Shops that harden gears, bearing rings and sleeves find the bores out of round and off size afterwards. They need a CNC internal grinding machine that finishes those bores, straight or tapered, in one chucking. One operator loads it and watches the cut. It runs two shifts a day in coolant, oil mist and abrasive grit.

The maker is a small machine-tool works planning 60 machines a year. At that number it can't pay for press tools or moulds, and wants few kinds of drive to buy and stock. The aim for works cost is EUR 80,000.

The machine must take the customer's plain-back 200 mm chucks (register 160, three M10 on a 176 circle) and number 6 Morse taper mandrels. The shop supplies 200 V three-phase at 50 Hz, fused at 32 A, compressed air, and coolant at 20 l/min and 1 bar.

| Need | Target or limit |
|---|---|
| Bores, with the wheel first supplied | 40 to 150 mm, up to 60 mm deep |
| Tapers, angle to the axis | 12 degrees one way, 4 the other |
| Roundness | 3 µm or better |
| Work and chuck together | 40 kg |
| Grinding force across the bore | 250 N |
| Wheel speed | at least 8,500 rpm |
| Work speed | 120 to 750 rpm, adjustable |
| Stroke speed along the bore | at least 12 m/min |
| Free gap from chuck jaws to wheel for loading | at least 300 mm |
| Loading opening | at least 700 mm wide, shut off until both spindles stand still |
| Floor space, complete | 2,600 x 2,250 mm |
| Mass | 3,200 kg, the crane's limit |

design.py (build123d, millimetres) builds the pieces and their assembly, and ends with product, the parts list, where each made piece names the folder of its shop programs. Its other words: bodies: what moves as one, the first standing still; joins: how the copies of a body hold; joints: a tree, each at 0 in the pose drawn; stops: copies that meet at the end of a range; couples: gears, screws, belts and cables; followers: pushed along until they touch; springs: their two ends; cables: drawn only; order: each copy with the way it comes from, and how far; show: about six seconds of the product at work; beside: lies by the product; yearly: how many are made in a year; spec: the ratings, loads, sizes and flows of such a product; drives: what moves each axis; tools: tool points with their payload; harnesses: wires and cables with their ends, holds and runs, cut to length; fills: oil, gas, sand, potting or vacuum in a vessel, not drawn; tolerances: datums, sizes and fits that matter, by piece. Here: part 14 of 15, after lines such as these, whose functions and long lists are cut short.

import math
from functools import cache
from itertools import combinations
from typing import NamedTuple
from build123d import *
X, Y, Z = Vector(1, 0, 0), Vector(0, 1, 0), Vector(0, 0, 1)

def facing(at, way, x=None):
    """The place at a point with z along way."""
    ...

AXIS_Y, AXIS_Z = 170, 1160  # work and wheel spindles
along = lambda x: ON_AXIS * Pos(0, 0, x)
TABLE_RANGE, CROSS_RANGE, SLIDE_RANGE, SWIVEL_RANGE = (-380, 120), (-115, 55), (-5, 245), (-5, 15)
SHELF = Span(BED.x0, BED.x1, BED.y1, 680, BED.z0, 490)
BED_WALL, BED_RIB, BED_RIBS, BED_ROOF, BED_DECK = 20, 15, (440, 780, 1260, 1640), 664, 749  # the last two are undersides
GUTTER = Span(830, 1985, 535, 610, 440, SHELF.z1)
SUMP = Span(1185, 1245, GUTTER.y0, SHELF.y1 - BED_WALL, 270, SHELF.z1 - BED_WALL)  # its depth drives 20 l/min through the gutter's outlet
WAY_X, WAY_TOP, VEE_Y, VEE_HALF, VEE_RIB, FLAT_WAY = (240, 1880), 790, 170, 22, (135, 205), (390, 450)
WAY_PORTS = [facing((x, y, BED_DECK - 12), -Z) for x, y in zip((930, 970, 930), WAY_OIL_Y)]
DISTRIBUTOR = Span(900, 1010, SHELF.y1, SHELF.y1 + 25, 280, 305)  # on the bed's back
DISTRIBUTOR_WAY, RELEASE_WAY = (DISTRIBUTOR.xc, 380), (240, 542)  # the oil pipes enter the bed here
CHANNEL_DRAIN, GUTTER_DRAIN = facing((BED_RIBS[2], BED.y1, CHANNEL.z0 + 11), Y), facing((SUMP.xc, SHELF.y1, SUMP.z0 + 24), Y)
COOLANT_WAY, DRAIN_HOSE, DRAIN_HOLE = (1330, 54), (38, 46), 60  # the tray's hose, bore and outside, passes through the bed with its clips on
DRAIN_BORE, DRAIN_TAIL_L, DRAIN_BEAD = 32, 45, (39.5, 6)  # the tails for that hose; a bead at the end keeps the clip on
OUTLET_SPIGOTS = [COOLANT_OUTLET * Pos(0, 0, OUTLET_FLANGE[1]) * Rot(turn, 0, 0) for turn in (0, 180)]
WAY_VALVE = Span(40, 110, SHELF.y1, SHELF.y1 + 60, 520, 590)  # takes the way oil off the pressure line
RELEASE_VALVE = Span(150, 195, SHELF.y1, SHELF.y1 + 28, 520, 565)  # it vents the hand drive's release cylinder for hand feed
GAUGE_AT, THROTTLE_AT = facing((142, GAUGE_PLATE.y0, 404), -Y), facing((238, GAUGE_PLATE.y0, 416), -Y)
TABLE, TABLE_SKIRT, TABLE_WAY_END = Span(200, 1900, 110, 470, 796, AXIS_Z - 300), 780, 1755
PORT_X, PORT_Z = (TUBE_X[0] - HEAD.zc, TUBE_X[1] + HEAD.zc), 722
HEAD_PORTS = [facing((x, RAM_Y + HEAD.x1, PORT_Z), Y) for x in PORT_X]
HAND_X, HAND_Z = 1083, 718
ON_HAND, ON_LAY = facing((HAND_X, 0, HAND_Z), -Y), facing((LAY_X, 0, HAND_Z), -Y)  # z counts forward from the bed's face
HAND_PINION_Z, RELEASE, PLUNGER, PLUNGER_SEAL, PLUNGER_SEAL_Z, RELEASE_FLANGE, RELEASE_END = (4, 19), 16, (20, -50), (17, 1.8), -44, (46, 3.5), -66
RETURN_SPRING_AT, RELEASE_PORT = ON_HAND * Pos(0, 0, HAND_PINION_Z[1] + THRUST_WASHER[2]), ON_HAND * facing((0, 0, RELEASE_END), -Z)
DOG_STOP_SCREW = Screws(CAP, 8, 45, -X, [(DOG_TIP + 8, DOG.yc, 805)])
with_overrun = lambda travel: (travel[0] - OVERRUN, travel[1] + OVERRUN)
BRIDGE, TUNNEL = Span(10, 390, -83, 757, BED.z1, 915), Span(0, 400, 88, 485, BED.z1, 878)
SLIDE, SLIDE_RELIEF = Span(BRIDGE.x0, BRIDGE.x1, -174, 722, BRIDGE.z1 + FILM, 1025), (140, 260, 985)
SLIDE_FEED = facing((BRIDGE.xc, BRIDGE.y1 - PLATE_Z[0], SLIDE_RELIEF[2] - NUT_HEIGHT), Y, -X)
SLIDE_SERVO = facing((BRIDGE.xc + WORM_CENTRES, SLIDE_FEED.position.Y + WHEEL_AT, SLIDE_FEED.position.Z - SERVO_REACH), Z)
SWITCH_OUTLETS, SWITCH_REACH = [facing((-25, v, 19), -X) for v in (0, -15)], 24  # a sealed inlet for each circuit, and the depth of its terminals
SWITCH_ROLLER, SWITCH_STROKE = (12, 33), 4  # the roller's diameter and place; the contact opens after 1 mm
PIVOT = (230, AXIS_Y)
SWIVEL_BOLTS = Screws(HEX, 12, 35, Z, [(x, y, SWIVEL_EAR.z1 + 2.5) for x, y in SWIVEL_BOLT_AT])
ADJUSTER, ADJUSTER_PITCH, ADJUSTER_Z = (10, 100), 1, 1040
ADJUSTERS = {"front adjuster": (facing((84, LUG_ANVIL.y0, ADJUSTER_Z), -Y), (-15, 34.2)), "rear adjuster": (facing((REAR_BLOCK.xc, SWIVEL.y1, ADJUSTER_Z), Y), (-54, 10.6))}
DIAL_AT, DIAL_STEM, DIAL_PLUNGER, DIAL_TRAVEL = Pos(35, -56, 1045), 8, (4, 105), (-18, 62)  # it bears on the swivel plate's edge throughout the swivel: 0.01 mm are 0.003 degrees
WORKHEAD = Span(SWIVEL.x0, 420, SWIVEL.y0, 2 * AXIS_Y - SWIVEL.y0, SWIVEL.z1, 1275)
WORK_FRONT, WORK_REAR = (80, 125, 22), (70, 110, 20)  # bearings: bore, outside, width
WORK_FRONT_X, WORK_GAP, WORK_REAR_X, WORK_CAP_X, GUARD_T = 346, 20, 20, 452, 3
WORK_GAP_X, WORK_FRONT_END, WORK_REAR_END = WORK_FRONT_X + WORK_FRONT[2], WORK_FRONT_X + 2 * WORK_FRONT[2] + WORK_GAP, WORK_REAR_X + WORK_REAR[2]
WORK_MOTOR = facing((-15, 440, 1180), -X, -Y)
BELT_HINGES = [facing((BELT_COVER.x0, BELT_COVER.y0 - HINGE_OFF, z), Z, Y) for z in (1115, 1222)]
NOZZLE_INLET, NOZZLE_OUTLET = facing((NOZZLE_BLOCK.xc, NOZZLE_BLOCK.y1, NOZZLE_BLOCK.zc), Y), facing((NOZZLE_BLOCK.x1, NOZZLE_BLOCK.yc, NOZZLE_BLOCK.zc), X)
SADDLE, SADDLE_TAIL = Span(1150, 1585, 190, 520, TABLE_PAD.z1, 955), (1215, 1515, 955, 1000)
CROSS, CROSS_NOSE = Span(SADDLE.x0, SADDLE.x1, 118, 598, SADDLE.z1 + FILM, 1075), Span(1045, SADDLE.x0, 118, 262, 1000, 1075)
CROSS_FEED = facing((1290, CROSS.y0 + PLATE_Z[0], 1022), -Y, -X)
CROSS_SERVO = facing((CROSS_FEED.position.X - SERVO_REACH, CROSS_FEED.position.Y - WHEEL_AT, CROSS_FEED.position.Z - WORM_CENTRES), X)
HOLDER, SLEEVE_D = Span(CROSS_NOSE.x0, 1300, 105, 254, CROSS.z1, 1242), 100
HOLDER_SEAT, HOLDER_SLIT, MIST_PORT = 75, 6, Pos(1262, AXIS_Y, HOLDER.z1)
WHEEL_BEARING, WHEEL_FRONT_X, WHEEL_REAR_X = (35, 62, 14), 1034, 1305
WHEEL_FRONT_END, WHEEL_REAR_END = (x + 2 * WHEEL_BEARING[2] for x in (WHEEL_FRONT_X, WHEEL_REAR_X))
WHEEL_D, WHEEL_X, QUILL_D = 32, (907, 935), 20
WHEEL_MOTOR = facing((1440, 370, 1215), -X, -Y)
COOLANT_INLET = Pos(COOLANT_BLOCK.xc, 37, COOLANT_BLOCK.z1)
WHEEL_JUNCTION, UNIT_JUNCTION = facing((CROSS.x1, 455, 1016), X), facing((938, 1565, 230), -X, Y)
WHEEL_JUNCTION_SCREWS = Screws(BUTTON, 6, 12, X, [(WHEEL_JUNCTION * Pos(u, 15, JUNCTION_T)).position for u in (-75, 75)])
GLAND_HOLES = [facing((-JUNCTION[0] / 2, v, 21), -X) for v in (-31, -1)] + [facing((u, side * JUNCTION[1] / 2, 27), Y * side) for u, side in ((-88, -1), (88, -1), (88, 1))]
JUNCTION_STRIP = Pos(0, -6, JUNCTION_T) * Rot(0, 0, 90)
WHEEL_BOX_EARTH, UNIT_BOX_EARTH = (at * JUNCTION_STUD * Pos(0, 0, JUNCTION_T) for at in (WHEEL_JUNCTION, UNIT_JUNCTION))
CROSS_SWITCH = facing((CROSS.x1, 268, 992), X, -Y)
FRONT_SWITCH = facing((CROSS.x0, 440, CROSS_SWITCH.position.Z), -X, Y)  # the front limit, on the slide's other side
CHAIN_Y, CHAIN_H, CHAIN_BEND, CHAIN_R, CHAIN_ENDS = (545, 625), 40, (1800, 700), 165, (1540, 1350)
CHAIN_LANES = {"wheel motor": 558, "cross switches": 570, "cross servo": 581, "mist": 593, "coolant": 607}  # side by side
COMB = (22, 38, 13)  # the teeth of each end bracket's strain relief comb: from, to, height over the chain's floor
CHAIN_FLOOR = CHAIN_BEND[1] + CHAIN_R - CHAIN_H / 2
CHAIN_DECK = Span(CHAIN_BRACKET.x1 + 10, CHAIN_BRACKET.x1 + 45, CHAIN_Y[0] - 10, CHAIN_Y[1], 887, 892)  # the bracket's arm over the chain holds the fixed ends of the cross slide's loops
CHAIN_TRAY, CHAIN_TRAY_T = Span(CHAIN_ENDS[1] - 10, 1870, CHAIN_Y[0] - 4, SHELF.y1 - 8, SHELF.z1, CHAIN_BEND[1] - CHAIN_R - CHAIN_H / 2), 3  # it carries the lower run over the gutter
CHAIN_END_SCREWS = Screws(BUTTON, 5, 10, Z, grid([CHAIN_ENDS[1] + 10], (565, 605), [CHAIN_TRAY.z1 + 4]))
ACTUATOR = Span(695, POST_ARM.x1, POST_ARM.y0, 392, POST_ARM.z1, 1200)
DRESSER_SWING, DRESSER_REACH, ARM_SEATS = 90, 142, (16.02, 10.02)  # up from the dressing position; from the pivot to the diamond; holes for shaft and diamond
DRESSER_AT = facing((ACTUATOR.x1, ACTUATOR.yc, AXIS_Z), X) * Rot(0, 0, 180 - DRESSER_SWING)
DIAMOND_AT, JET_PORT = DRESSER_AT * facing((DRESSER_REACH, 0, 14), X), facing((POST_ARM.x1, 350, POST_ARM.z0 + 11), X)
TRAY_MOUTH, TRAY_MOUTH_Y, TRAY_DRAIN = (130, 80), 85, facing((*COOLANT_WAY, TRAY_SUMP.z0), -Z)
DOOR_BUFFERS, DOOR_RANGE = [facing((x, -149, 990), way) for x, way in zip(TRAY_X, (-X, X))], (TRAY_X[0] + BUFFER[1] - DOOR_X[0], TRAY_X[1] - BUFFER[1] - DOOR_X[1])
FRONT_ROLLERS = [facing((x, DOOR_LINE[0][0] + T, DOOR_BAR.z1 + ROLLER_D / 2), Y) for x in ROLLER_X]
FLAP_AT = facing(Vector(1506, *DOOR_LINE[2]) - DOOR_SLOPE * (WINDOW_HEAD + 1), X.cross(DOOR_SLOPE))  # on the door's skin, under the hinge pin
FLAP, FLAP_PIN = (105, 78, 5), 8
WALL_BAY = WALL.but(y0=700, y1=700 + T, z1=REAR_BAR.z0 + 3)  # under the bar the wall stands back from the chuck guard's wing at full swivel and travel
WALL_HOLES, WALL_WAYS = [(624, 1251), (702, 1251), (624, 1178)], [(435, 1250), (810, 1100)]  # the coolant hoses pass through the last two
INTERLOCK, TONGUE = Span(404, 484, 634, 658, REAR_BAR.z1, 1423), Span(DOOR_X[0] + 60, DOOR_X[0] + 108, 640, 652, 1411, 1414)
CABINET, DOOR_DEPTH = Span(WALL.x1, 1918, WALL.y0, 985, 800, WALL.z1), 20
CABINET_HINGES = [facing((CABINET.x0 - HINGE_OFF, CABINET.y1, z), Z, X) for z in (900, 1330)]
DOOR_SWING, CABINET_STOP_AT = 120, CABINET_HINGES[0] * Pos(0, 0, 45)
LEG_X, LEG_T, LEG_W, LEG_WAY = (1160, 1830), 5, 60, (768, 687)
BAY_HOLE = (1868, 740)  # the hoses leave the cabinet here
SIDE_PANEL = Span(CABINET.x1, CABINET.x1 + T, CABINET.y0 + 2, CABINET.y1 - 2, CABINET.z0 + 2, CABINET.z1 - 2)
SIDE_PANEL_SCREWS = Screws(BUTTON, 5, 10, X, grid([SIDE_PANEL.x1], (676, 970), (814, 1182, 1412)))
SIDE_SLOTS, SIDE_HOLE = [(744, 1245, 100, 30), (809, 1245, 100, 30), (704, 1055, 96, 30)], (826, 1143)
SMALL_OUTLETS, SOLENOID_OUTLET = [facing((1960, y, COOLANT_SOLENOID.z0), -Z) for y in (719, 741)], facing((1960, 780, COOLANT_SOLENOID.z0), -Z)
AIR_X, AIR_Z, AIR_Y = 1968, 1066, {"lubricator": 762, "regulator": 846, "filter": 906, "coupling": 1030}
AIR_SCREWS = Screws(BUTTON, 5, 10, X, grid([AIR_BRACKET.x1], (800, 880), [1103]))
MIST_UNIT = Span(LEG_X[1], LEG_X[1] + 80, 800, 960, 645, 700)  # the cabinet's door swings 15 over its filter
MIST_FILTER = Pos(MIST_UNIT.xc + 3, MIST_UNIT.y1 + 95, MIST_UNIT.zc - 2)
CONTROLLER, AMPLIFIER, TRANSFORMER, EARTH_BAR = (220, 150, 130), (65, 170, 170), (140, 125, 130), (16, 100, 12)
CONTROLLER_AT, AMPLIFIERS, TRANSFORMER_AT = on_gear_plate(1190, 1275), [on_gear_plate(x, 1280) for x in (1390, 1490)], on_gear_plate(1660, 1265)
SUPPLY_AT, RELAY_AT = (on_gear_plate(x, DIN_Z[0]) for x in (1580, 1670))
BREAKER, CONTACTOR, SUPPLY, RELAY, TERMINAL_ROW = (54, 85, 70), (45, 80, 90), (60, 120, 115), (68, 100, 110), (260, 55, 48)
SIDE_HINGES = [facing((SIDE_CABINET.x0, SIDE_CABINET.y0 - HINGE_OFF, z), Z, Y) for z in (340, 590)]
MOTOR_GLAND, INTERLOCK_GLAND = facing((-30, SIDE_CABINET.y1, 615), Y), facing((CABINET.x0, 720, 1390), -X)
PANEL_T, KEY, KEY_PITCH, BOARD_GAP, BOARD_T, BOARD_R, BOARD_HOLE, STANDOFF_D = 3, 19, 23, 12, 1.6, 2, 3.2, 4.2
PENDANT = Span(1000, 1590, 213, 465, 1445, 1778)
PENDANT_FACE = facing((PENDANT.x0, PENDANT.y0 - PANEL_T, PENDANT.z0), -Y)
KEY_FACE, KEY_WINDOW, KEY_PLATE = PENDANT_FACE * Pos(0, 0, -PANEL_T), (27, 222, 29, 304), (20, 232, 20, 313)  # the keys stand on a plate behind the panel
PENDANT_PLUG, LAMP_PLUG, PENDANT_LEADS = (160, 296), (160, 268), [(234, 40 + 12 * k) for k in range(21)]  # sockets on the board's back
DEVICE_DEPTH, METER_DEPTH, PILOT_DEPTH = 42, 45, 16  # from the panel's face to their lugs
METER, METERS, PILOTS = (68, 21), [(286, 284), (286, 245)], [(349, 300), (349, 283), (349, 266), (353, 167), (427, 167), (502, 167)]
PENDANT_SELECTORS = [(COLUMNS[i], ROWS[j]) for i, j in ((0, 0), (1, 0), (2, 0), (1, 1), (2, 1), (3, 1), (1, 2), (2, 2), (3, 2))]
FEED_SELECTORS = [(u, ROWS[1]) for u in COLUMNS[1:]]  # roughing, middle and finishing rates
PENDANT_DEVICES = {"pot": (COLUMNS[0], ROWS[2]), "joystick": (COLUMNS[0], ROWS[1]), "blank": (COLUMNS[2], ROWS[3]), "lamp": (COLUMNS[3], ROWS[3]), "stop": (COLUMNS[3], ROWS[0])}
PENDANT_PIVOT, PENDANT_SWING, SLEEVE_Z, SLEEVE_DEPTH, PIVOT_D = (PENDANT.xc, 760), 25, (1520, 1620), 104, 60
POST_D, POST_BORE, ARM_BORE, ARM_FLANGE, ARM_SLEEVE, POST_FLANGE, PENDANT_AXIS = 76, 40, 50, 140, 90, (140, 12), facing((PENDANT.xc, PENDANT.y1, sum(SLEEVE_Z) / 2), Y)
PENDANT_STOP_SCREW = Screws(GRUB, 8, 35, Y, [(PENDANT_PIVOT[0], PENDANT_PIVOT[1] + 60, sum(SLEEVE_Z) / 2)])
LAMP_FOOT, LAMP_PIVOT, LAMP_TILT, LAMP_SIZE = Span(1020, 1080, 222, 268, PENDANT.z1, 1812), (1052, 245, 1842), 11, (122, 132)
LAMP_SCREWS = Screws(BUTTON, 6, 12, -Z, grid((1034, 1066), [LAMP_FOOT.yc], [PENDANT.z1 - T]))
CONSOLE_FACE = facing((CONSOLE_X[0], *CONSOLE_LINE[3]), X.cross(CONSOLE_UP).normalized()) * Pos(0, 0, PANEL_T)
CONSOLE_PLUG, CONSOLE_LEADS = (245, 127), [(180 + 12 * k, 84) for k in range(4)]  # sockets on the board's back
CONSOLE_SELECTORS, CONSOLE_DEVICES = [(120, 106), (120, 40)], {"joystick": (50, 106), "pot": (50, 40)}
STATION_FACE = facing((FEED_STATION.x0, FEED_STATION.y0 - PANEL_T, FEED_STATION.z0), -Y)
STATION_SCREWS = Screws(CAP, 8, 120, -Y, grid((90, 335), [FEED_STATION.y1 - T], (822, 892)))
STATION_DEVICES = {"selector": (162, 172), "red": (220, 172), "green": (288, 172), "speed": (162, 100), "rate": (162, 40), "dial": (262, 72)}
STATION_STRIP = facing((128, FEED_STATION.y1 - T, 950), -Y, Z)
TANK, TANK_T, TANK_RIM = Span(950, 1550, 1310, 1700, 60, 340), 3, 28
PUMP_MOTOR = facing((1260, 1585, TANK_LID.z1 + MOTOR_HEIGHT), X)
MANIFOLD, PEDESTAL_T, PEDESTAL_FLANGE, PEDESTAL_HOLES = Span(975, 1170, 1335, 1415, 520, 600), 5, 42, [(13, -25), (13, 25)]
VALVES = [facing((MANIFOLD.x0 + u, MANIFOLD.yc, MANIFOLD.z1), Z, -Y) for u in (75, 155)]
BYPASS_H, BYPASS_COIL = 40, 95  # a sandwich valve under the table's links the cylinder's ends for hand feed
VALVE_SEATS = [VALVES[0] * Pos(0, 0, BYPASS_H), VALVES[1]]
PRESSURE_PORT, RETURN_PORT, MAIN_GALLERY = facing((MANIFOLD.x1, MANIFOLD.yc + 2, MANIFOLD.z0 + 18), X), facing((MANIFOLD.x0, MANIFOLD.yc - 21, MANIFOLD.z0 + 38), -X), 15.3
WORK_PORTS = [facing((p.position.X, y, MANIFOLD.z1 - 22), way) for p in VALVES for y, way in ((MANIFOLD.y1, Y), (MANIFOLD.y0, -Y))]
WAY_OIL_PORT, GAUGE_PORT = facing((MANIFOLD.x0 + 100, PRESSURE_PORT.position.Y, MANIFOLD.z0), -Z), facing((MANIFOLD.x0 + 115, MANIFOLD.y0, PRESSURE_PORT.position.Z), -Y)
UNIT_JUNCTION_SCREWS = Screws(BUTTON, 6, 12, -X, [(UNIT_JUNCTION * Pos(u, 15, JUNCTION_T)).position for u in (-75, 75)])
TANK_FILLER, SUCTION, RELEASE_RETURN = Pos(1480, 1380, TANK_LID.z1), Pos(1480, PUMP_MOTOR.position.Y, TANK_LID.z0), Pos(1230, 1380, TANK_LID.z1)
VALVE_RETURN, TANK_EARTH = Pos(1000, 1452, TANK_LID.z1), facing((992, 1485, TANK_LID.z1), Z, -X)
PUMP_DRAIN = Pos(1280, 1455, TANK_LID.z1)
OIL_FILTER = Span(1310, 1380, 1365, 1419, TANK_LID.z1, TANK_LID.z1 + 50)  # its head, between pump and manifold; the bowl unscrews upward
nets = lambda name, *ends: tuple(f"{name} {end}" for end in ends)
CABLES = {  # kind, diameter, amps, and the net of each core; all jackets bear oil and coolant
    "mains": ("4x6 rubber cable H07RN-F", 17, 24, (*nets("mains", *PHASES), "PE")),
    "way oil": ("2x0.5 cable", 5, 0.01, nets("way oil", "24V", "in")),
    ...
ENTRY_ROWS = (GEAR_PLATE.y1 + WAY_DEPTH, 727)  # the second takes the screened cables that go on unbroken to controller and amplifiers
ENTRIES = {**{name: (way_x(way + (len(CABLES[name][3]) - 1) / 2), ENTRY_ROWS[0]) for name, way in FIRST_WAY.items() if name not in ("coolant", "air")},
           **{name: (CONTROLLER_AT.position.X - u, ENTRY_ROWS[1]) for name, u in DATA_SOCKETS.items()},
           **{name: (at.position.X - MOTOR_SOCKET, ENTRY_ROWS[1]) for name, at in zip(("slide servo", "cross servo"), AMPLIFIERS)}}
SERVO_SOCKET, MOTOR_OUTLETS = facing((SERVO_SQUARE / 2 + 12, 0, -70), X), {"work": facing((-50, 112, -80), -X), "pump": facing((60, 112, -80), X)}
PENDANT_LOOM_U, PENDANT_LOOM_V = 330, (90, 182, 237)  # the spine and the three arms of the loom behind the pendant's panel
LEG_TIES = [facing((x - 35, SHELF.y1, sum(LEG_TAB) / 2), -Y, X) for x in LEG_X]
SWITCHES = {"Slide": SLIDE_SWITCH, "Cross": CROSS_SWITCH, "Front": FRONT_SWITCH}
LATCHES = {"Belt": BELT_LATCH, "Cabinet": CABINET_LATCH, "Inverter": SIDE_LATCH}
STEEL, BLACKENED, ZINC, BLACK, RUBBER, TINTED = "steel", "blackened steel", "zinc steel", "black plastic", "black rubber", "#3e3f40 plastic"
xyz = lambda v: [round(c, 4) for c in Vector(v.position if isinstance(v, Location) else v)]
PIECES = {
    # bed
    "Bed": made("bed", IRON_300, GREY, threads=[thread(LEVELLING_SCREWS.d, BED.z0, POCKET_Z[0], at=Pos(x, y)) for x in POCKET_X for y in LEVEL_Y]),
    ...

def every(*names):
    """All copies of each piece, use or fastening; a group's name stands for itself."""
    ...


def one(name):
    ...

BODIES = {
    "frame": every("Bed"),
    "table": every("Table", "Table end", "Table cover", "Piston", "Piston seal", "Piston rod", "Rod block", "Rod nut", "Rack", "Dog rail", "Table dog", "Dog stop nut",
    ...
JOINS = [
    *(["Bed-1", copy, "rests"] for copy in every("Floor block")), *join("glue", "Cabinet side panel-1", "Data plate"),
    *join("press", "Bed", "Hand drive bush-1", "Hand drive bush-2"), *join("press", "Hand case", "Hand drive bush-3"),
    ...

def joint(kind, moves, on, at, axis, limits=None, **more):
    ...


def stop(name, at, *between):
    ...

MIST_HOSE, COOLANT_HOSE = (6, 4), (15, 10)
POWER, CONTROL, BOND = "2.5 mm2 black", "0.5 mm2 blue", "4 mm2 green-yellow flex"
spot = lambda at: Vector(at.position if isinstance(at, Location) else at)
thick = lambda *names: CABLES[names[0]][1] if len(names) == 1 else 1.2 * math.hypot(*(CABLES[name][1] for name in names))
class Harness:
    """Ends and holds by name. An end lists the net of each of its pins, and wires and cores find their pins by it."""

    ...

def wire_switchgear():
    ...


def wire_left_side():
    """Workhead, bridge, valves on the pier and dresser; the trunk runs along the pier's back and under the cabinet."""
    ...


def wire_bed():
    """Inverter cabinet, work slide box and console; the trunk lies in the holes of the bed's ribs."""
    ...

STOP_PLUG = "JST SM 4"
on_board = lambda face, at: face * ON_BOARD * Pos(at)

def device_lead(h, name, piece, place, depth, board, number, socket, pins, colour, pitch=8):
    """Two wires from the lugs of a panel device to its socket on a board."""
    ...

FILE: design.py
def wire_stations():
    h = Harness("Pendant panel", "Pendant panel mount")
    selectors, rates = iter(every("Pendant selector")), iter(every("Feed selector"))
    sensed = [*((next(rates if at in FEED_SELECTORS else selectors), at) for at in PENDANT_SELECTORS), ("Work speed knob", PENDANT_DEVICES["pot"]), ("Cross joystick", PENDANT_DEVICES["joystick"])]
    lamps = (*(f"PILOT{k}" for k in range(5)), "MISO")
    leads = [*((piece, at, DEVICE_DEPTH, k + 3, (f"IN{k}", "GND"), "white", 8) for k, (piece, at) in enumerate(sensed)), ("Power lamp", PENDANT_DEVICES["lamp"], DEVICE_DEPTH, 18, ("+24V", "GND"), "red", 8),
             ("Emergency stop", (PENDANT_DEVICES["stop"][0], PENDANT_DEVICES["stop"][1] + 5), DEVICE_DEPTH, 14, ("IN11", "GND"), "white", 8),
             *((f"Meter-{k + 1}", at, METER_DEPTH, k + 15, ("+5V", f"PWM{k}_LOW"), "orange", 20) for k, at in enumerate(METERS)),
             *((piece, at, PILOT_DEPTH, k + 19, ("+24V", f"{lamps[k]}_LOW"), "red", 3) for k, (piece, at) in enumerate(zip(every("Wheel change lamp", "Pilot lamp"), PILOTS)))]
    back = lambda u, v, depth: (PENDANT_FACE * Pos(u, v, -depth)).position
    for k in (1, 2):
        h.mount(f"panel {k}", "Pendant panel", k, 8)
    spine, low = PENDANT_LOOM_U, h.nodes["panel 1"][0].Y - PENDANT_FACE.position.Y
    for k in range(7):
        h.hold(f"board {k + 1}", back(PENDANT_LEADS[0][0] + 14, PENDANT_LEADS[3 * k][1] - 14, 55), -Z)
    rows = {row: {} for row in PENDANT_LOOM_V}
    for k, (piece, at, depth, number, pins, colour, pitch) in enumerate(leads):
        device_lead(h, one(piece), piece, PENDANT_FACE * Pos(at), depth, "Pendant board", number, on_board(KEY_FACE, PENDANT_LEADS[k]), pins, colour, pitch)
        h.dress(f"J{number}", 16, back(PENDANT_LEADS[k][0] + 14, PENDANT_LEADS[k][1] - 4, 55), f"board {k // 3 + 1}")
        rows[min(rows, key=lambda v: abs(v - at[1] - 10))].setdefault(max(u for u in (0, 360, 410, 485) if u < at[0]), []).append(one(piece))
    for k, (v, forks) in enumerate(rows.items(), 1):
        h.hold(f"row {k}", back(spine, v - 15, low), Z)
        chain = [f"row {k}", 15, back(spine + 8, v, 68)]
        for n, u in enumerate(sorted(forks)):
            if u and (len(forks[u]) > 1 or u < max(forks)):
                h.hold(f"row {k}-{n}", back(u - 5, v, 68), X)
                chain.append(f"row {k}-{n}")
            for name in forks[u]:
                at = h.nodes[name][0]
                over = back(at.X - PENDANT.x0, at.Z - PENDANT.z0, 68)
                h.dress(*([chain[-1], back(at.X - PENDANT.x0 - 6, v, 68)] if len(chain) > 3 else chain), over, name)
        if len(chain) > 3:
            h.dress(*chain, cover="ties")
    stop_plug = back(spine + 48, 30, PANEL_T + 4)  # the emergency stop's two safety contacts part from their cable here
    h.end("stop contacts", "Emergency stop", "ferrule", back(*PENDANT_DEVICES["stop"], DEVICE_DEPTH) - Z * 3, Y, CABLES["emergency stop"][3], X, pitch=4)
    h.end("stop plug", "Pendant panel", STOP_PLUG, stop_plug, -X, CABLES["emergency stop"][3], Z, mates="Pendant and interlock.emergency stop")
    h.dress("stop contacts", 34, back(485, PENDANT_LOOM_V[0], 76), -25, "row 1-2")
    h.dress("stop plug", 22, 14, "panel 1")
    h.wire("stop contacts", "stop plug", "AWG22 yellow", CABLES["emergency stop"][2])
    h.dress(*(f"board {k}" for k in range(7, 0, -1)), 10, back(spine - 25, 24, 45), back(spine, 30, low + 6), "panel 1", "row 1", "row 2", "panel 2", "row 3", cover="ties")

    devices = zip((*every("Console selector"), "Table joystick", "Table speed knob"), (*CONSOLE_SELECTORS, *CONSOLE_DEVICES.values()))
    h = Harness("Console panel", "Console ring nut")
    for name, u in (("board", 165), ("devices", 140)):
        h.hold(name, CONSOLE_FACE * Pos(u, 78, -60), -X)
    h.dress("board", "devices", cover="ties")
    for k, (piece, at) in enumerate(devices):
        device_lead(h, one(piece), piece, CONSOLE_FACE * Pos(at), DEVICE_DEPTH, "Console board", k + 3, on_board(CONSOLE_FACE, CONSOLE_LEADS[k]), (f"IN{k}", "GND"), "white")
        h.dress(f"J{k + 3}", 35, "board")
        h.dress("devices", 130 - at[0], 18, one(piece))

    h = Harness("Station panel", STATION_SCREWS)
    wanted = {"rate": ("Station selector-2", "rate"), "speed": ("Station speed knob", "speed", "0V"), "dial": ("Pulse dial", "0V", "A", "B"), "green": ("Station start button", "start"),
              "red": ("Station stop button", "stop"), "selector": ("Station selector-1", "axis")}
    h.forks("strip", "Station strip", STATION_STRIP, 1, 2, CABLES["station"][3])
    h.mount("panel", "Station panel", 1, 6)
    h.breakout("fork", "panel", 14)
    h.run("strip", 35, (75, -235, 1000), (75, -240, 945), (150, -240, 945), (165, -235, 1000), 60, "panel", r=20, cover="spiral")  # long enough to lay the panel aside
    h.dress("panel", "fork")
    for name, (piece, *signals) in wanted.items():
        h.end(name, piece, "solder", STATION_FACE * Pos(*STATION_DEVICES[name], -DEVICE_DEPTH), Y, nets("station", "24V", *signals), X, pitch=4)
        h.dress("fork", 12, STATION_FACE * Pos(191, 124, -56), 14, name)
        h.wire("strip", name, "AWG24 white", 0.02, nets("station", *(signal for signal in signals if signal != "0V")))
    for chain, net, colour in ((("strip", *reversed(wanted)), "24V", "red"), (("strip", "dial", "speed"), "0V", "black")):  # from lug to lug
        for a, b in zip(chain, chain[1:]):
            h.wire(a, b, f"AWG24 {colour}", 0.1, nets("station", net))

    h = Harness("Lamp", LAMP_SCREWS)
    h.end("lamp", "Lamp foot", "lead", (LAMP_FOOT.xc, LAMP_FOOT.yc, LAMP_FOOT.z0), -Z, ("+24V", "GND"))
    h.mount("roof", "Pendant case", 1, 5)
    h.socket("board", "Pendant board", 17, on_board(KEY_FACE, LAMP_PLUG), ("+24V", "GND"), fitted_in_place=True)
    h.run("lamp", 45, (1045, 300, 1735), 25, "roof", r=20)
    h.run("roof", 45, (1140, 390, 1720), (1160, 370, 1650), (1160, 310, 1680), 40, "board", r=30, length=270)  # long enough to lay the panel aside
    h.cable("lamp", "board", "2x0.5 cable", 5, 0.85, ("+24V", "GND"))

    h = Harness("Pendant and interlock", "Pendant stop nut")
    both, safe = thick("pendant") + thick("emergency stop"), thick("emergency stop", "interlock")
    h.socket("pendant", "Pendant board", 1, on_board(KEY_FACE, PENDANT_PLUG), CABLES["pendant"][3], fitted_in_place=True)
    h.end("emergency stop", "Pendant panel", STOP_PLUG, stop_plug, X, CABLES["emergency stop"][3], Z, mates="Pendant panel.stop plug", fitted_in_place=True)
    h.outlet("interlock", "Door interlock", "lead", facing((INTERLOCK.x0, INTERLOCK.yc, INTERLOCK.zc), -X))
    h.end("pendant end", "Controller", "pluggable 3.81 4", CONTROLLER_AT * Pos(-60, 33, CONTROLLER[2]), Y, CABLES["pendant"][3], X, fitted_in_place=True, keyed="coding pins")
    for name, v in (("emergency stop", 10), ("interlock", -10)):
        h.end(f"{name} end", "Safety relay", f"pluggable 3.81 {len(CABLES[name][3])}", RELAY_AT * Pos(1.5 * v, v, RELAY[2]), Y, CABLES[name][3], X, fitted_in_place=True, keyed="coding pins")
    h.bush("case", "Pendant bush", 1, both, -1)
    h.breakout("panel", "case", -15)
    h.bush("post", "Roof bush", 1, both, 1)
    h.breakout("under post", "post", 10)
    h.mount("roof", "Cabinet", 2, safe)
    h.breakout("join", "roof", -30)
    h.hold("relay", (RELAY_AT.position.X, 860, 1140), -Z)
    for k in (1, 2):
        h.mount(f"wall {k}", "Splash wall", k, thick("interlock"))
    h.gland("gland", "Interlock gland", INTERLOCK_GLAND, -1)
    h.run("pendant", 90, (1150, 350, 1600), (1230, 330, 1560), 70, "panel", length=420)  # both are long enough to lay the panel aside
    h.run("emergency stop", 30, (1425, 300, 1480), (1370, 330, 1560), 70, "panel", length=360)
    h.run("panel", "case", (PENDANT.xc, PENDANT_PIVOT[1] + 12, PENDANT_AXIS.position.Z + 6), "post", "under post", r=45, cover="braid")
    h.run("under post", 36, (1270, 870, 1366), 60, "pendant end")
    h.run("under post", 26, (1345, 765, 1378), 45, "join", "roof", 80, (1670, 860, 1400), "relay", r=110)
    h.run("interlock", 36, (362, 696, 1412), (420, 696, 1412), 25, "wall 1", "wall 2", 70, 70, "gland", 140, 140, "join", r=300)
    for name in ("emergency stop", "interlock"):
        h.run("relay", 30, 60, f"{name} end")
    for name in ("pendant", "emergency stop", "interlock"):
        h.cable(name, f"{name} end", *CABLES[name])


def into_box(h, name, box, gland, k, side, first, pins, cables, *corners):
    """A cable enters a junction box by its gland k; its cores go by the corners (u, v, height) to one side of the strip."""
    strip, body = ("Wheelhead strip", "cross slide") if box is WHEEL_JUNCTION else ("Unit strip", "frame")
    if f"gland {k}" not in h.nodes:
        h.gland(f"gland {k}", gland, box * GLAND_HOLES[k - 1], -1)
    h.stripped(f"{name} jacket", box * GLAND_HOLES[k - 1] * Pos(0, 0, -6 if name == "front" else -10), h.nodes[f"gland {k}"][1], pins, body)
    h.forks(f"{name} forks", strip, box * JUNCTION_STRIP, side, first, pins)
    h.run(f"gland {k}", f"{name} jacket")
    h.dress(f"{name} jacket", *(box * Pos(corner) if isinstance(corner, tuple) else corner for corner in corners), f"{name} forks")
    for kind in cables:
        h.cores(f"{name} jacket", f"{name} forks", *kind)


def motor_lead(name, box, gland, after, outlet):
    """A motor's cable on the first four ways of its junction box, and the link from the fourth to the box's earth stud."""
    title, stud = ("Wheelhead", WHEEL_BOX_EARTH) if box is WHEEL_JUNCTION else ("Unit", UNIT_BOX_EARTH)
    h = Harness(f"{title} box earth", after)
    h.forks("strip", f"{title} strip", box * JUNCTION_STRIP, 1, 4, ("PE",))
    h.ring("stud", f"{title} box earth washer", stud)
    h.dress("strip", 14, box * Pos(14, 38, 22), box * Pos(0, 37, 10), box * Pos(-11, 29, 6), "stud")
    h.wire("strip", "stud", POWER, 0)
    h, lead = Harness(name, after), ("4x2.5 grey cable", *CABLES[name.lower()][1:])
    h.outlet("motor", name, "lead", outlet, lead[3])
    into_box(h, "motor", box, gland, 5, -1, 1, lead[3], [lead], (88, 20, 27), (68, -15, 33), (66, -50, 31), (45, -50, 29), 13)
    h.cable("motor", "motor jacket", *lead)
    return h


def through_chain(h, name, d, turn):
    """From the deck over the drag chain, round a turn of the given length behind the saddle, and along the chain's lane."""
    y, far, (deck, upper, lower) = CHAIN_LANES[name], CHAIN_DECK.xc - turn / 2, nets(name, "deck", "upper", "lower")
    h.tie(deck, "Chain bracket", facing((CHAIN_DECK.xc, y, CHAIN_DECK.z1), Z, -X), d, height=0)
    for end, x, z in zip(("upper", "lower"), CHAIN_ENDS, (CHAIN_FLOOR, CHAIN_TRAY.z1)):
        h.tie(f"{name} {end}", f"Chain {end} run", facing((x + sum(COMB[:2]) / 2, y, z), Z, X), d, height=COMB[2])
    h.run(deck, turn / 2, *((x, y, CHAIN_DECK.z1 - turn / 5.5) for x in (far, far + turn / 6)), 50, upper, r=60, length=turn)
    h.run(upper, lower, length=round(2 * CHAIN_BEND[0] - sum(CHAIN_ENDS) - sum(COMB[:2]) + math.pi * CHAIN_R), chain=True)


union_mouth = lambda place, length=20: (place * Pos(0, 0, length), -Plane(place).z_dir)
from_union = lambda place, length=26: (place * Pos(0, 0, length), Plane(place).z_dir)


def wire_wheelhead():
    box, motor = WHEEL_JUNCTION, CABLES["wheel motor"]
    h = Harness("Wheel motor feed", CHAIN_END_SCREWS)
    into_box(h, "feed", box, "Junction gland-1", 3, 1, 1, motor[3], [motor], (-88, 47, 33), 32)
    through_chain(h, "wheel motor", motor[1], 430)
    h.run("wheel motor deck", -160, (1800, 367, 890), 54, "gland 3", r=95, length=500)  # the bow over the table takes up the cross travel
    h.enter("wheel motor", "feed jacket")
    h.run("wheel motor lower", -105, (1285, 670, 560), (1520, 690, 600), 110, "wheel motor entry", r=90)

    h = motor_lead("Wheel motor", box, "Junction gland-3", WHEEL_JUNCTION_SCREWS, facing(spot(WHEEL_MOTOR * Pos(-6, 106, -206)), X))
    h.run("motor", 42, (1680, 480, 1300), 120, "gland 5", r=80)

    # Servo, front switch, oil mist and coolant share the slide's rear ledge; from there each has its own loop for the cross travel and its own lane in the chain
    h = Harness("Cross slide", CHAIN_END_SCREWS)
    feed, servo = CABLES["cross switches"], thick("cross servo")
    home, rear, front = ((kind, d, feed[2], feed[3][k:k + 2]) for kind, d, k in (("2x0.75 grey cable", 5.8, 0), ("2x0.75 grey cable", 5.8, 2), ("2x0.5 grey cable", 5.3, 4)))
    for k, (name, lead, first, corners) in enumerate((("home", home, 11, [(-80, -31, 19), (-68, -46, 29), (-52, -46, 29), 11]), ("rear", rear, 9, [(-84, 1, 11), (-80, -52, 9), (-40, -52, 12), 23]))):
        h.switch(name, "Cross limit switch", CROSS_SWITCH * SWITCH_OUTLETS[k], lead[3])
        into_box(h, name, box, f"Switch gland-{k + 1}", k + 1, -1, first, lead[3], [lead], *corners)
        h.run(f"{name} seal", 10, 12, f"gland {k + 1}")
        h.cable(name, f"{name} jacket", *lead)
    into_box(h, "feed", box, "Junction gland-2", 4, 1, 7, (*front[3], *rear[3], *home[3]), [feed], (88, -35, 27), (100, -10, 10), (88, 48, 10), (-10, 48, 14), 20)
    into_box(h, "front", box, "Junction gland-2", 4, -1, 7, front[3], [front], 16, (70, -38, 12), (50, -51, 12), (4, -51, 12), 20)
    h.switch("front", "Front limit switch", FRONT_SWITCH * SWITCH_OUTLETS[1], front[3])
    h.cable("front", "front jacket", *front)
    h.outlet("cross servo", "Cross servo", "M17 6", CROSS_SERVO * SERVO_SOCKET)
    h.enter("cross servo", "cross servo")
    h.enter("cross switches", "feed jacket")
    h.hose("mist", "black PU", MIST_HOSE, ("Mist union", *from_union(MIST_PORT, 20)), ("Mist unit", (MIST_UNIT.xc + 3, MIST_UNIT.y0 - 30, MIST_UNIT.zc), -Y))
    h.hose("coolant", "orange PVC", COOLANT_HOSE, ("Coolant block", *from_union(COOLANT_INLET), "Coolant inlet"), ("Coolant solenoid", *from_union(SOLENOID_OUTLET), "Solenoid union-1"))
    mist, coolant = MIST_HOSE[0], COOLANT_HOSE[0]
    h.mount("flank", "Flank", 1, servo + front[1])
    h.mount("corner", "Corner", 1, feed[1] + front[1])
    for k in (1, 2, 3):
        h.mount(f"ledge {k}", "Ledge", k, coolant + front[1])
    for name, hold, ahead in (("cables", "flank", -35), ("hoses", "ledge 3", -35), ("left", "ledge 1", -22), ("right", "ledge 2", 28), ("part", "corner", 15)):
        h.breakout(name, hold, ahead)
    h.run("cross servo", 125, 110, "cables", "flank", 112, (CROSS.x0 + 50, 587, 1068), 30, "left", r=70)
    h.run("left", "ledge 1", "ledge 2", "right", cover="ties")
    h.run("front seal", 34, 52, "cables", r=28)
    h.run("mist from", 50, (1250, 290, 1290), 70, "hoses", r=60)
    h.run("coolant from", 60, (1190, 70, 1270), (1220, 260, 1285), 85, "hoses", "ledge 3", r=90)
    h.run("ledge 3", 117, "left", r=50, length=152)
    h.run("gland 4", -28, (1602, 584, 916), "corner", "part", r=25)
    h.run("right", 36, (1642, 577, 1058), -25, "part", r=24)
    for name, d, turn, loop in (("cross servo", servo, 570, 480), ("mist", mist, 340, 420), ("coolant", coolant, 540, 500)):
        through_chain(h, name, d, turn)
        h.run("right", loop / 2 - 30, loop / 2 - 80, f"{name} deck", r=95, length=loop)
    through_chain(h, "cross switches", feed[1], 340)
    h.run("part", 55, (1740, 572, 1060), 108, "cross switches deck", r=70, length=390)
    h.run("cross switches lower", -70, 110, "cross switches entry", r=70)
    h.run("cross servo lower", -85, (1300, 680, 590), (1450, 690, 640), 90, "cross servo entry", r=70)
    for name, d, aside in (("mist", mist, 8), ("coolant", coolant, -4)):
        h.tie(f"{name} leg", "Cabinet leg-2", LEG_TIES[1], d, aside, 0)
    h.bush("floor", "Floor bush", 1, coolant, 1)
    h.later(SIDE_PANEL_SCREWS, "mist leg", "mist to", "coolant leg", "floor", "coolant to")
    h.run("mist lower", -70, (1310, 655, 550), (1450, 660, 565), 120, "mist leg", 78, "mist to", r=60)
    h.run("coolant lower", -90, (1295, 700, 525), (1420, 700, 530), 130, "coolant leg", 85, 130, "floor", 200, (1880, 805, 1190), (SIDE_PANEL.x1, SIDE_SLOTS[1][0], 1235), 55, "coolant to", r=100)


def wire_power_unit():
    box, valves = UNIT_JUNCTION, CABLES["valves"]
    for k, (name, side, first, corners) in enumerate((("valves", -1, 5, [(-80, -31, 17), (-62, -50, 29), (-28, -50, 29), 13]), ("pump motor", 1, 1, [(-72, 1, 17), (-64, 42, 15), (8, 44, 15), 31]))):
        h = Harness(name.capitalize() + " feed", "@power unit")
        into_box(h, "feed", box, f"Unit gland-{k + 1}", k + 1, side, first, CABLES[name][3], [CABLES[name]], *corners)
        h.enter(name, "feed jacket")
        x = ENTRIES[name][0]
        h.hold("cabinet", (x, ENTRY_ROWS[0], CABINET.z0 - 12), -Z)
        h.breakout("box", f"gland {k + 1}", -12)
        h.run(f"{name} entry", "cabinet")
        h.run("cabinet", 200, (x, 760 + 30 * k, 400), (x - 120, 830 + 30 * k, 10), (1000 + 40 * k, 960 + 30 * k, 10), (890 + 30 * k, 1220, 10), 90 - 25 * k, "box", r=170, cover="conduit 13")
        h.run("box", f"gland {k + 1}")

    h = motor_lead("Pump motor", box, "Unit gland-5", UNIT_JUNCTION_SCREWS, PUMP_MOTOR * MOTOR_OUTLETS["pump"])
    h.mount("tank", "Tank", 1, thick("pump motor"))
    h.run("motor", 60, (1010, 1712, 460), 120, "tank", 105, 63, "gland 5", r=150)

    h = Harness("Valves", UNIT_JUNCTION_SCREWS)
    coil = lambda k, side: (f"Direction valve-{k + 1}", VALVE_SEATS[k] * Pos(68 * side, 0, 76))
    bypass = ("Bypass valve", VALVES[0] * facing((-BYPASS_COIL, 0, BYPASS_H / 2), -X))
    h.mount("lid", "Tank lid", 1, 15)
    h.hold("fork", (1090, 1485, 560), -Z)
    h.breakout("part", "lid", 20)
    h.run("fork", 193, 40, "lid", "part", r=45, cover="spiral")
    for name, k, first, pins, corners, coils in (("dresser", 4, 5, valves[3][:5], [(88, -35, 27), (100, -10, 10), (88, 52, 8), (-4, 52, 8), 37], [(*coil(1, -1), 0, 2), (*coil(1, 1), 1, 2), (*bypass, 3, 4)]),
                                                 ("table", 3, 10, valves[3][5:], [(-88, 36, 33), 21], [(*coil(0, -1), 0, 2), (*coil(0, 1), 1, 2)])):
        into_box(h, name, box, f"Unit gland-{k}", k, 1, first, pins, [], *corners)
        h.pins[f"{name} jacket"] = [pins[n] for _, _, *both in coils for n in both]
        for n, (piece, at, a, b) in enumerate(coils, 1):
            lead = ("2x0.5 cable", 5, valves[2], (pins[a], pins[b]))
            h.outlet(f"{name} {n}", piece, "lead", at, lead[3])
            h.run(f"{name} {n}", *((22 + 12 * n, at.position.Z - 540 + 12 * n) if piece != bypass[0] else (25, 30)), "fork", r=50)
            h.cable(f"{name} {n}", f"{name} jacket", *lead)
            h.cores(f"{name} jacket", f"{name} forks", *lead)
    h.breakout("join", "gland 3", -25)
    h.ring("tank", "Tank earth washer", TANK_EARTH)
    h.ring("stud", "Unit box earth washer", UNIT_BOX_EARTH * Rot(0, 0, 180), fitted_in_place=True)
    h.run("part", 55, 45, "join", "gland 3")
    h.run("part", 50, 70, "gland 4", r=60)
    h.run("tank", 45, 26, "join", r=20)
    h.dress("gland 3", 30, box * Pos(-96, 8, 30), box * Pos(-92, 28, 9), box * Pos(-60, 28, 6), "stud")
    h.wire("tank", "stud", POWER, 0)


def lay_hoses():
    """Shop air passes the air set and the mist unit; two oil hoses drive the table."""
    h = Harness("Air", AIR_SCREWS)
    h.hose("air", "black PU", (8, 5.5), ("Air set", (AIR_X, AIR_Y["lubricator"] - 62, AIR_Z), -Y), ("Mist unit", (MIST_UNIT.x1 - 15, MIST_UNIT.y0, MIST_UNIT.z1 - 9), -Y))
    h.run("air from", 48, (1945, 655, 1030), (SIDE_PANEL.x1, SIDE_SLOTS[2][0], 1030), (1880, 715, 980), *((BAY_HOLE[0] + 3, BAY_HOLE[1] - 16, z) for z in (850, 770)), 70, "air to")
    h = Harness("Mist filter drain", AIR_SCREWS)
    h.hose("drain", "white PU", (10, 6.5), ("Mist unit", MIST_FILTER * Pos(0, 0, -45), -Z), ("Mist unit", MIST_FILTER * Pos(0, -140, MIST_UNIT.z0 - MIST_FILTER.position.Z), -Z))
    h.run("drain from", 75, 95, "drain to", r=60)
    for k, (port, head) in enumerate(zip(HEAD_PORTS, ("Left", "Right"))):
        h, x = Harness(f"Table oil {k + 1}", "Head dowel"), port.position.X
        h.hose("oil", "black hydraulic", (17, 10), (f"{head} cylinder head", *from_union(port), f"Cylinder union-{k + 1}"), ("Manifold", *from_union(WORK_PORTS[k]), f"Manifold union-{k + 4}"))
        h.later("@power unit", "oil to")
        h.run("oil from", (x, 800, PORT_Z), *(((x - 40, 1080, 520), 90) if k else ((740, 1020, 450), (1050, 1250, 440), (1050, 1488, 450), 55)), "oil to", r=200)


for wiring in (wire_switchgear, wire_left_side, wire_bed, wire_stations, wire_wheelhead, wire_power_unit, lay_hoses):
    wiring()


# ---------------------------------------------------------------- oil and coolant lines
def cable(d, finish, *points):
    return {"d": d, "finish": finish, "through": [[body, xyz(at), xyz(Vector(way).normalized())] for body, at, way in points]}


def fixed(*points):
    return [("frame", at, way) for at, way in points]


outlet = lambda k: ("frame", (DISTRIBUTOR.xc + 16 * (k - 1.5), DISTRIBUTOR.yc, DISTRIBUTOR.z1 + 20), Z)
through_ribs = lambda y, way: [("frame", (x, y, 450), X * way) for x in (BED_RIBS[0] - 30, BED_RIBS[1] + 30)[::way]]
under_manifold = lambda k: [((WORK_PORTS[k].position.X, 1490, 515), -Z), ((MANIFOLD.xc + 30 * (k - 1), MANIFOLD.y1, 450), -Y)]
from_manifold = lambda k: fixed(from_union(WORK_PORTS[k]), *([] if k % 2 else under_manifold(k)))
through_back = lambda k, way: [("frame", (DISTRIBUTOR_WAY[0] + 8 * (k - 1), y, DISTRIBUTOR_WAY[1]), Y * way) for y in (540, SHELF.y1)[::way]]

# The pump draws through the strainer and holds 20 bar, through the pressure filter, in the manifold, whose relief valve opens at 25. One direction valve meters the table, the other the dresser.
# The read head closes the table's loop. At rest, and so at any stop or loss of power, the valves shut all ports and hold table and dresser.
# The way oil valve passes pump pressure on through the release valve, which keeps the handwheel out of mesh, and 1 bar through throttle and distributor to the ways and the gauge.
# Hand feed, chosen at the console with the pump running, switches the release valve to the tank and opens the bypass valve.
# The ways take 30 ml an hour, which is lost: the channel drains to the coolant's sump, and nothing from the open bed reaches the tank.
OIL_LINES = [
    cable(30, RUBBER, *fixed((SUCTION * Pos(0, 0, 45), Z), (PUMP_MOTOR * Pos(0, 0, 175), -X))),
    cable(8, RUBBER, *fixed((PUMP_MOTOR * Pos(-62, 0, 85), -Y), union_mouth(PUMP_DRAIN, 26))),
    cable(17, RUBBER, *fixed((PUMP_MOTOR * Pos(0, 74, 105), Z), ((1420, 1500, 590), (0.5, -1, 0)), ((1450, 1430, 460), -Z), ((OIL_FILTER.x1, OIL_FILTER.yc, OIL_FILTER.zc + 8), -X))),
    cable(17, RUBBER, *fixed(((OIL_FILTER.x0, OIL_FILTER.yc, OIL_FILTER.zc + 8), -X), ((1256, 1390, 460), Z), union_mouth(PRESSURE_PORT, 26))),
    cable(17, RUBBER, *fixed(from_union(RETURN_PORT), ((895, 1420, 520), (0, 1, -0.6)), union_mouth(VALVE_RETURN, 26))),
    *(cable(10, RUBBER, *from_manifold(k), *fixed(((870, 720, 620), -Y), ((815, y, 790), (-0.3, 0, 1)), ((752, y, 930), Z), ((752, y - 25, z - 5), -Y), ((ACTUATOR.xc, ACTUATOR.y1, z), -Y)))
      for k, z, y in ((2, 1150, 630), (3, 1170, 645))),
    cable(11, RUBBER, *fixed(from_union(WAY_OIL_PORT), ((MANIFOLD.xc, TANK.y0, 400), -Y), ((400, 1000, 300), (-1, -1, 0)), ((WAY_VALVE.xc, WAY_VALVE.yc, WAY_VALVE.z0), Z))),
    cable(6, "copper", *fixed(((WAY_VALVE.xc - 6, WAY_VALVE.y0, WAY_VALVE.zc), -Y), ((160, 300, 480), -Y), (THROTTLE_AT * Pos(-4, 0, -42), -Y))),
    cable(6, "copper", *fixed(*(((x, RELEASE_VALVE.yc, RELEASE_WAY[1]), X) for x in (WAY_VALVE.x1, RELEASE_VALVE.x0)))),
    cable(6, "copper", *fixed(((RELEASE_VALVE.x1, RELEASE_VALVE.yc, RELEASE_WAY[1]), X), *(((RELEASE_WAY[0], y, RELEASE_WAY[1]), -Y) for y in (SHELF.y1 - 8, 560))), *through_ribs(290, 1),
          *fixed(((HAND_X, 150, 620), Z), union_mouth(RELEASE_PORT))),
    cable(11, RUBBER, *fixed(((RELEASE_VALVE.xc, RELEASE_VALVE.yc, RELEASE_VALVE.z0), -Z), ((480, 1000, 300), (1, 1, 0)), ((1210, 1300, 440), (0.3, 1, 0)), union_mouth(RELEASE_RETURN, 26))),
    cable(6, "copper", ("frame", THROTTLE_AT * Pos(4, 0, -42), Y), *through_ribs(270, 1), *through_back(-1, 1),
          *fixed(((DISTRIBUTOR.x0 - 40, DISTRIBUTOR.y1, 335), -Z), ((DISTRIBUTOR.x0 - 12, DISTRIBUTOR.yc, DISTRIBUTOR.zc), X))),
    cable(6, "copper", outlet(0), *through_back(0, -1), *through_ribs(250, -1), ("frame", GAUGE_AT * Pos(0, 0, -42), -Y)),
    *(cable(6, "copper", outlet(k + 1), *through_back(k + 1, -1), *fixed((place * Pos(0, 0, 140), Z), union_mouth(place))) for k, place in enumerate(WAY_PORTS)),
    cable(17, RUBBER, *fixed(from_union(CHANNEL_DRAIN), ((1245, 610, 620), -Z), ((SUMP.xc, GUTTER.yc, GUTTER.z0), -Z))),
]
through_bay = lambda slot, y, lane: fixed(((SIDE_PANEL.x1, y, SIDE_SLOTS[slot][1] - 30), (-1, 0, -1)), ((BAY_HOLE[0] + lane, BAY_HOLE[1], CABINET.z0), -Z))
under_cabinet = lambda y: fixed(*(((x, LEG_WAY[0] + y, LEG_WAY[1]), -X) for x in LEG_X[::-1]))
# The shop's coolant unit is coupled to the solenoid's inlet and to both tails on the bed's back. Coolant goes to the wheelhead's nozzles, the chuck guard and the diamond.
# It returns from the tray through a hose, and from the table's trough through runnel, gutter and sump.
COOLANT_LINES = [
    *(cable(10, RUBBER, ("frame", *from_union(port, 20)), *through_bay(0, SIDE_SLOTS[0][0] + y, y - 8), *under_cabinet(y), *fixed(((hole[0] + 90, 780, hole[1] - 150), (-0.6, 0, 1)), ((hole[0] + 4, WALL_BAY.y0, hole[1]), -Y)), *end)
      for port, y, hole, end in zip(SMALL_OUTLETS, (-6, 6), WALL_WAYS, ([("workhead", *union_mouth(NOZZLE_INLET))], fixed(((800, 580, 1108), -Y), ((815, 385, 1096), -Y), union_mouth(JET_PORT))))),
    cable(DRAIN_HOSE[1], RUBBER, *fixed(from_union(TRAY_DRAIN, DRAIN_TAIL_L), ((*COOLANT_WAY, BED_ROOF), -Z), ((COOLANT_WAY[0], 195, 335), (0, 1, -1)),
                                        (OUTLET_SPIGOTS[1] * Pos(0, 0, DRAIN_TAIL_L), Y))),  # a worm-drive clip holds each end on its tail
]
round_fit = lambda point, size, ra=0.4, position=0.02: {"at": list(point), "size": size, "position": position, "ra": ra}
on_shaft = lambda d, z, size: round_fit((d / 2, 0, z), size)
in_line = lambda x, size, ra=0.8: round_fit((x, AXIS_Y, AXIS_Z), size, ra, 0.05)
held_close = lambda datums, *features: {"general": "ISO 2768-mK", "datums": [xyz(point) for point in datums], "features": list(features)}
TOLERANCES = {
    "Workhead": held_close([(WORKHEAD.x0 + 20, WORKHEAD.y0 + 10, WORKHEAD.z0), (WORKHEAD.x1, WORKHEAD.y0 + 10, AXIS_Z)], in_line(WORK_GAP_X, "JS6"), in_line(WORK_REAR_X + 5, "H6")),
    "Work spindle": held_close([(WORK_FRONT[0] / 2 + 3, 0, WORK_FRONT_END)], on_shaft(WORK_FRONT[0], WORK_GAP_X, "js5"), on_shaft(WORK_REAR[0], WORK_REAR_X + 5, "js5")),
    "Spindle sleeve": held_close([(SLEEVE_D / 2 + 3, 0, HOLDER.x0)], *(round_fit((0, 0, x + 5), "H5") for x in (WHEEL_FRONT_X, WHEEL_REAR_X)), on_shaft(SLEEVE_D - 0.02, HOLDER.xc, "h5")),
    "Wheel spindle": held_close([(WHEEL_BEARING[0] / 2 + 2, 0, WHEEL_FRONT_END)], *(on_shaft(WHEEL_BEARING[0], x + 10, "js5") for x in (WHEEL_FRONT_X, WHEEL_REAR_X))),
    "Spindle holder": held_close([(HOLDER.xc + 20, HOLDER.y0 + 10, HOLDER.z0)], *(in_line(x, "H6", 0.4) for x in (HOLDER.x0 + 20, HOLDER.x1 - 20))),
    # The dowels' holes are reamed at assembly, once the pieces are aligned.
    "together": [["Bed", "Bridge"], ["Swivel plate", "Workhead"], ["Cross slide", "Spindle holder"], ["Bridge", "Slide bearing plate"], ["Cross slide", "Cross bearing plate"],
                 ["Bed", "Left cylinder head"], ["Bed", "Right cylinder head"]],
}
flow = lambda of, bar, start, end, bore: {"of": of, "bar": bar, "in": xyz(start * Pos(0, 0, -5)), "out": xyz(end * Pos(0, 0, -5)), "bore": bore}
TURNS = 360 / 60  # degrees a second at 1 rpm
BACKED_OFF = {name: 360 * travel[0] / ADJUSTER_PITCH for name, (_, travel) in ADJUSTERS.items()}
DRESSING = ACTUATOR.yc - DRESSER_REACH - WHEEL_D / 2 - AXIS_Y  # the cross slide's place at which the new wheel meets the diamond
product = {
    "name": "CNC internal grinding machine",
    "yearly": 60,
    "pieces": {name: piece for name, (_, piece) in PIECES.items()},
    "bodies": BODIES,
    "joins": JOINS,
    "joints": [
        joint("slide", "table", "frame", (TABLE.xc, VEE_Y, WAY_TOP), X, TABLE_RANGE, lifts_off=True),
        joint("hinge", "lay shaft", "frame", ON_LAY, Y),
        joint("slide", "release", "frame", ON_HAND, -Y, (0, RELEASE)),
        joint("hinge", "handwheel", "release", ON_HAND, Y),
        joint("slide", "cross slide", "table", (SADDLE.xc, SADDLE.yc, SADDLE.z1), Y, with_overrun(CROSS_RANGE)),
        joint("hinge", "cross screw", "cross slide", CROSS_FEED, -Y),
        joint("hinge", "cross servo", "cross slide", CROSS_SERVO, X),
        joint("hinge", "wheel spindle", "cross slide", along(WHEEL_FRONT_X), -X),
        joint("hinge", "wheel motor", "cross slide", WHEEL_MOTOR, -X),
        joint("slide", "work slide", "frame", (BRIDGE.xc, BRIDGE.yc, BRIDGE.z1), Y, with_overrun(SLIDE_RANGE)),
        joint("hinge", "slide screw", "frame", SLIDE_FEED, -Y),
        joint("hinge", "slide servo", "frame", SLIDE_SERVO, Z),
        *(joint("slide", f"{name.lower()} switch", "frame" if name == "Slide" else "cross slide", at * Pos(0, 16, 10), Plane(at).y_dir, (-SWITCH_STROKE, 0)) for name, at in SWITCHES.items()),
        joint("slide", "chain bend", "frame", (CHAIN_BEND[0], sum(CHAIN_Y) / 2, CHAIN_TRAY.z1), X, [end / 2 for end in TABLE_RANGE]),
        joint("slide", "gauge plunger", "work slide", DIAL_AT, Y, DIAL_TRAVEL),
        *(joint("screw", name, "work slide", at, -Plane(at).z_dir, [360 * end / ADJUSTER_PITCH for end in travel], pitch=ADJUSTER_PITCH, after={other: BACKED_OFF[other], "workhead": swivel})
          for (name, (at, travel)), other, swivel in zip(ADJUSTERS.items(), reversed(ADJUSTERS), reversed(SWIVEL_RANGE))),
        joint("hinge", "workhead", "work slide", (*PIVOT, SLIDE.z1), -Z, SWIVEL_RANGE, holds_by=every("Swivel washer-1", "Swivel plate"), after=BACKED_OFF),
        joint("hinge", "work spindle", "workhead", along(WORK_FRONT_X), X),
        joint("hinge", "work motor", "workhead", WORK_MOTOR, X),
        joint("hinge", "belt door", "workhead", BELT_HINGES[0], Z, (0, DOOR_SWING), holds_by="hand", lifts_off=True),
        joint("hinge", "dresser", "frame", DRESSER_AT, X, (0, DRESSER_SWING)),
        joint("hinge", "pump", "frame", PUMP_MOTOR, X),
        joint("slide", "door", "frame", FRONT_ROLLERS[0], X, DOOR_RANGE),
        joint("hinge", "flap", "door", FLAP_AT * Pos(0, 0, FLAP_PIN), -X, (0, 170), holds_by="hand"),
        joint("hinge", "cabinet door", "frame", CABINET_HINGES[0], Z, (0, DOOR_SWING), holds_by="hand", lifts_off=True),
        joint("hinge", "inverter door", "frame", SIDE_HINGES[0], Z, (0, 211), holds_by="hand", lifts_off=True),
        *(joint("hinge", f"{name.lower()} latch", f"{name.lower()} door", at, Plane(at).z_dir, (0, 90), holds_by=every(f"{name} latch spindle", f"{name} latch housing"))
          for name, at in LATCHES.items()),
        joint("hinge", "pendant", "frame", (*PENDANT_PIVOT, SLEEVE_Z[0]), Z, (-PENDANT_SWING, PENDANT_SWING)),  # its overhang makes 7 N m of friction on the post
        joint("hinge", "lamp", "pendant", LAMP_PIVOT, Y, (-8, 60), holds_by=["Lamp head-1", "Lamp foot-1"]),
    ],
    "stops": [
        stop("table", TABLE_RANGE[0], *DOG_STOP_SCREW.copies, "Table stop-1"), stop("table", TABLE_RANGE[1], "Piston-1", "Right cylinder head-1"),
        *(stop(name, end, f"{feed} ball nut-1", f"{feed} stop buffer-{k + 1}") for name, feed, ends in (("cross slide", "Cross", CROSS_RANGE), ("work slide", "Slide", SLIDE_RANGE))
            for k, end in enumerate(with_overrun(ends))),
        stop("release", 0, "Release plunger", "Release cylinder"), stop("release", RELEASE, "Thrust washer", "Hand case"),
        *(stop("workhead", end, "Swivel plate-1", SWIVEL_BOLTS.copies[1]) for end in SWIVEL_RANGE),
        *(stop("door", end, f"Door rib-{k + 1}", f"Door buffer-{k + 1}") for k, end in enumerate(DOOR_RANGE)),
        stop("cabinet door", DOOR_SWING, "Cabinet door-1", "Cabinet door stop-1"),
        *(stop("pendant", end, *PENDANT_STOP_SCREW.copies, "Pendant post-1") for end in (-PENDANT_SWING, PENDANT_SWING)),
    ],
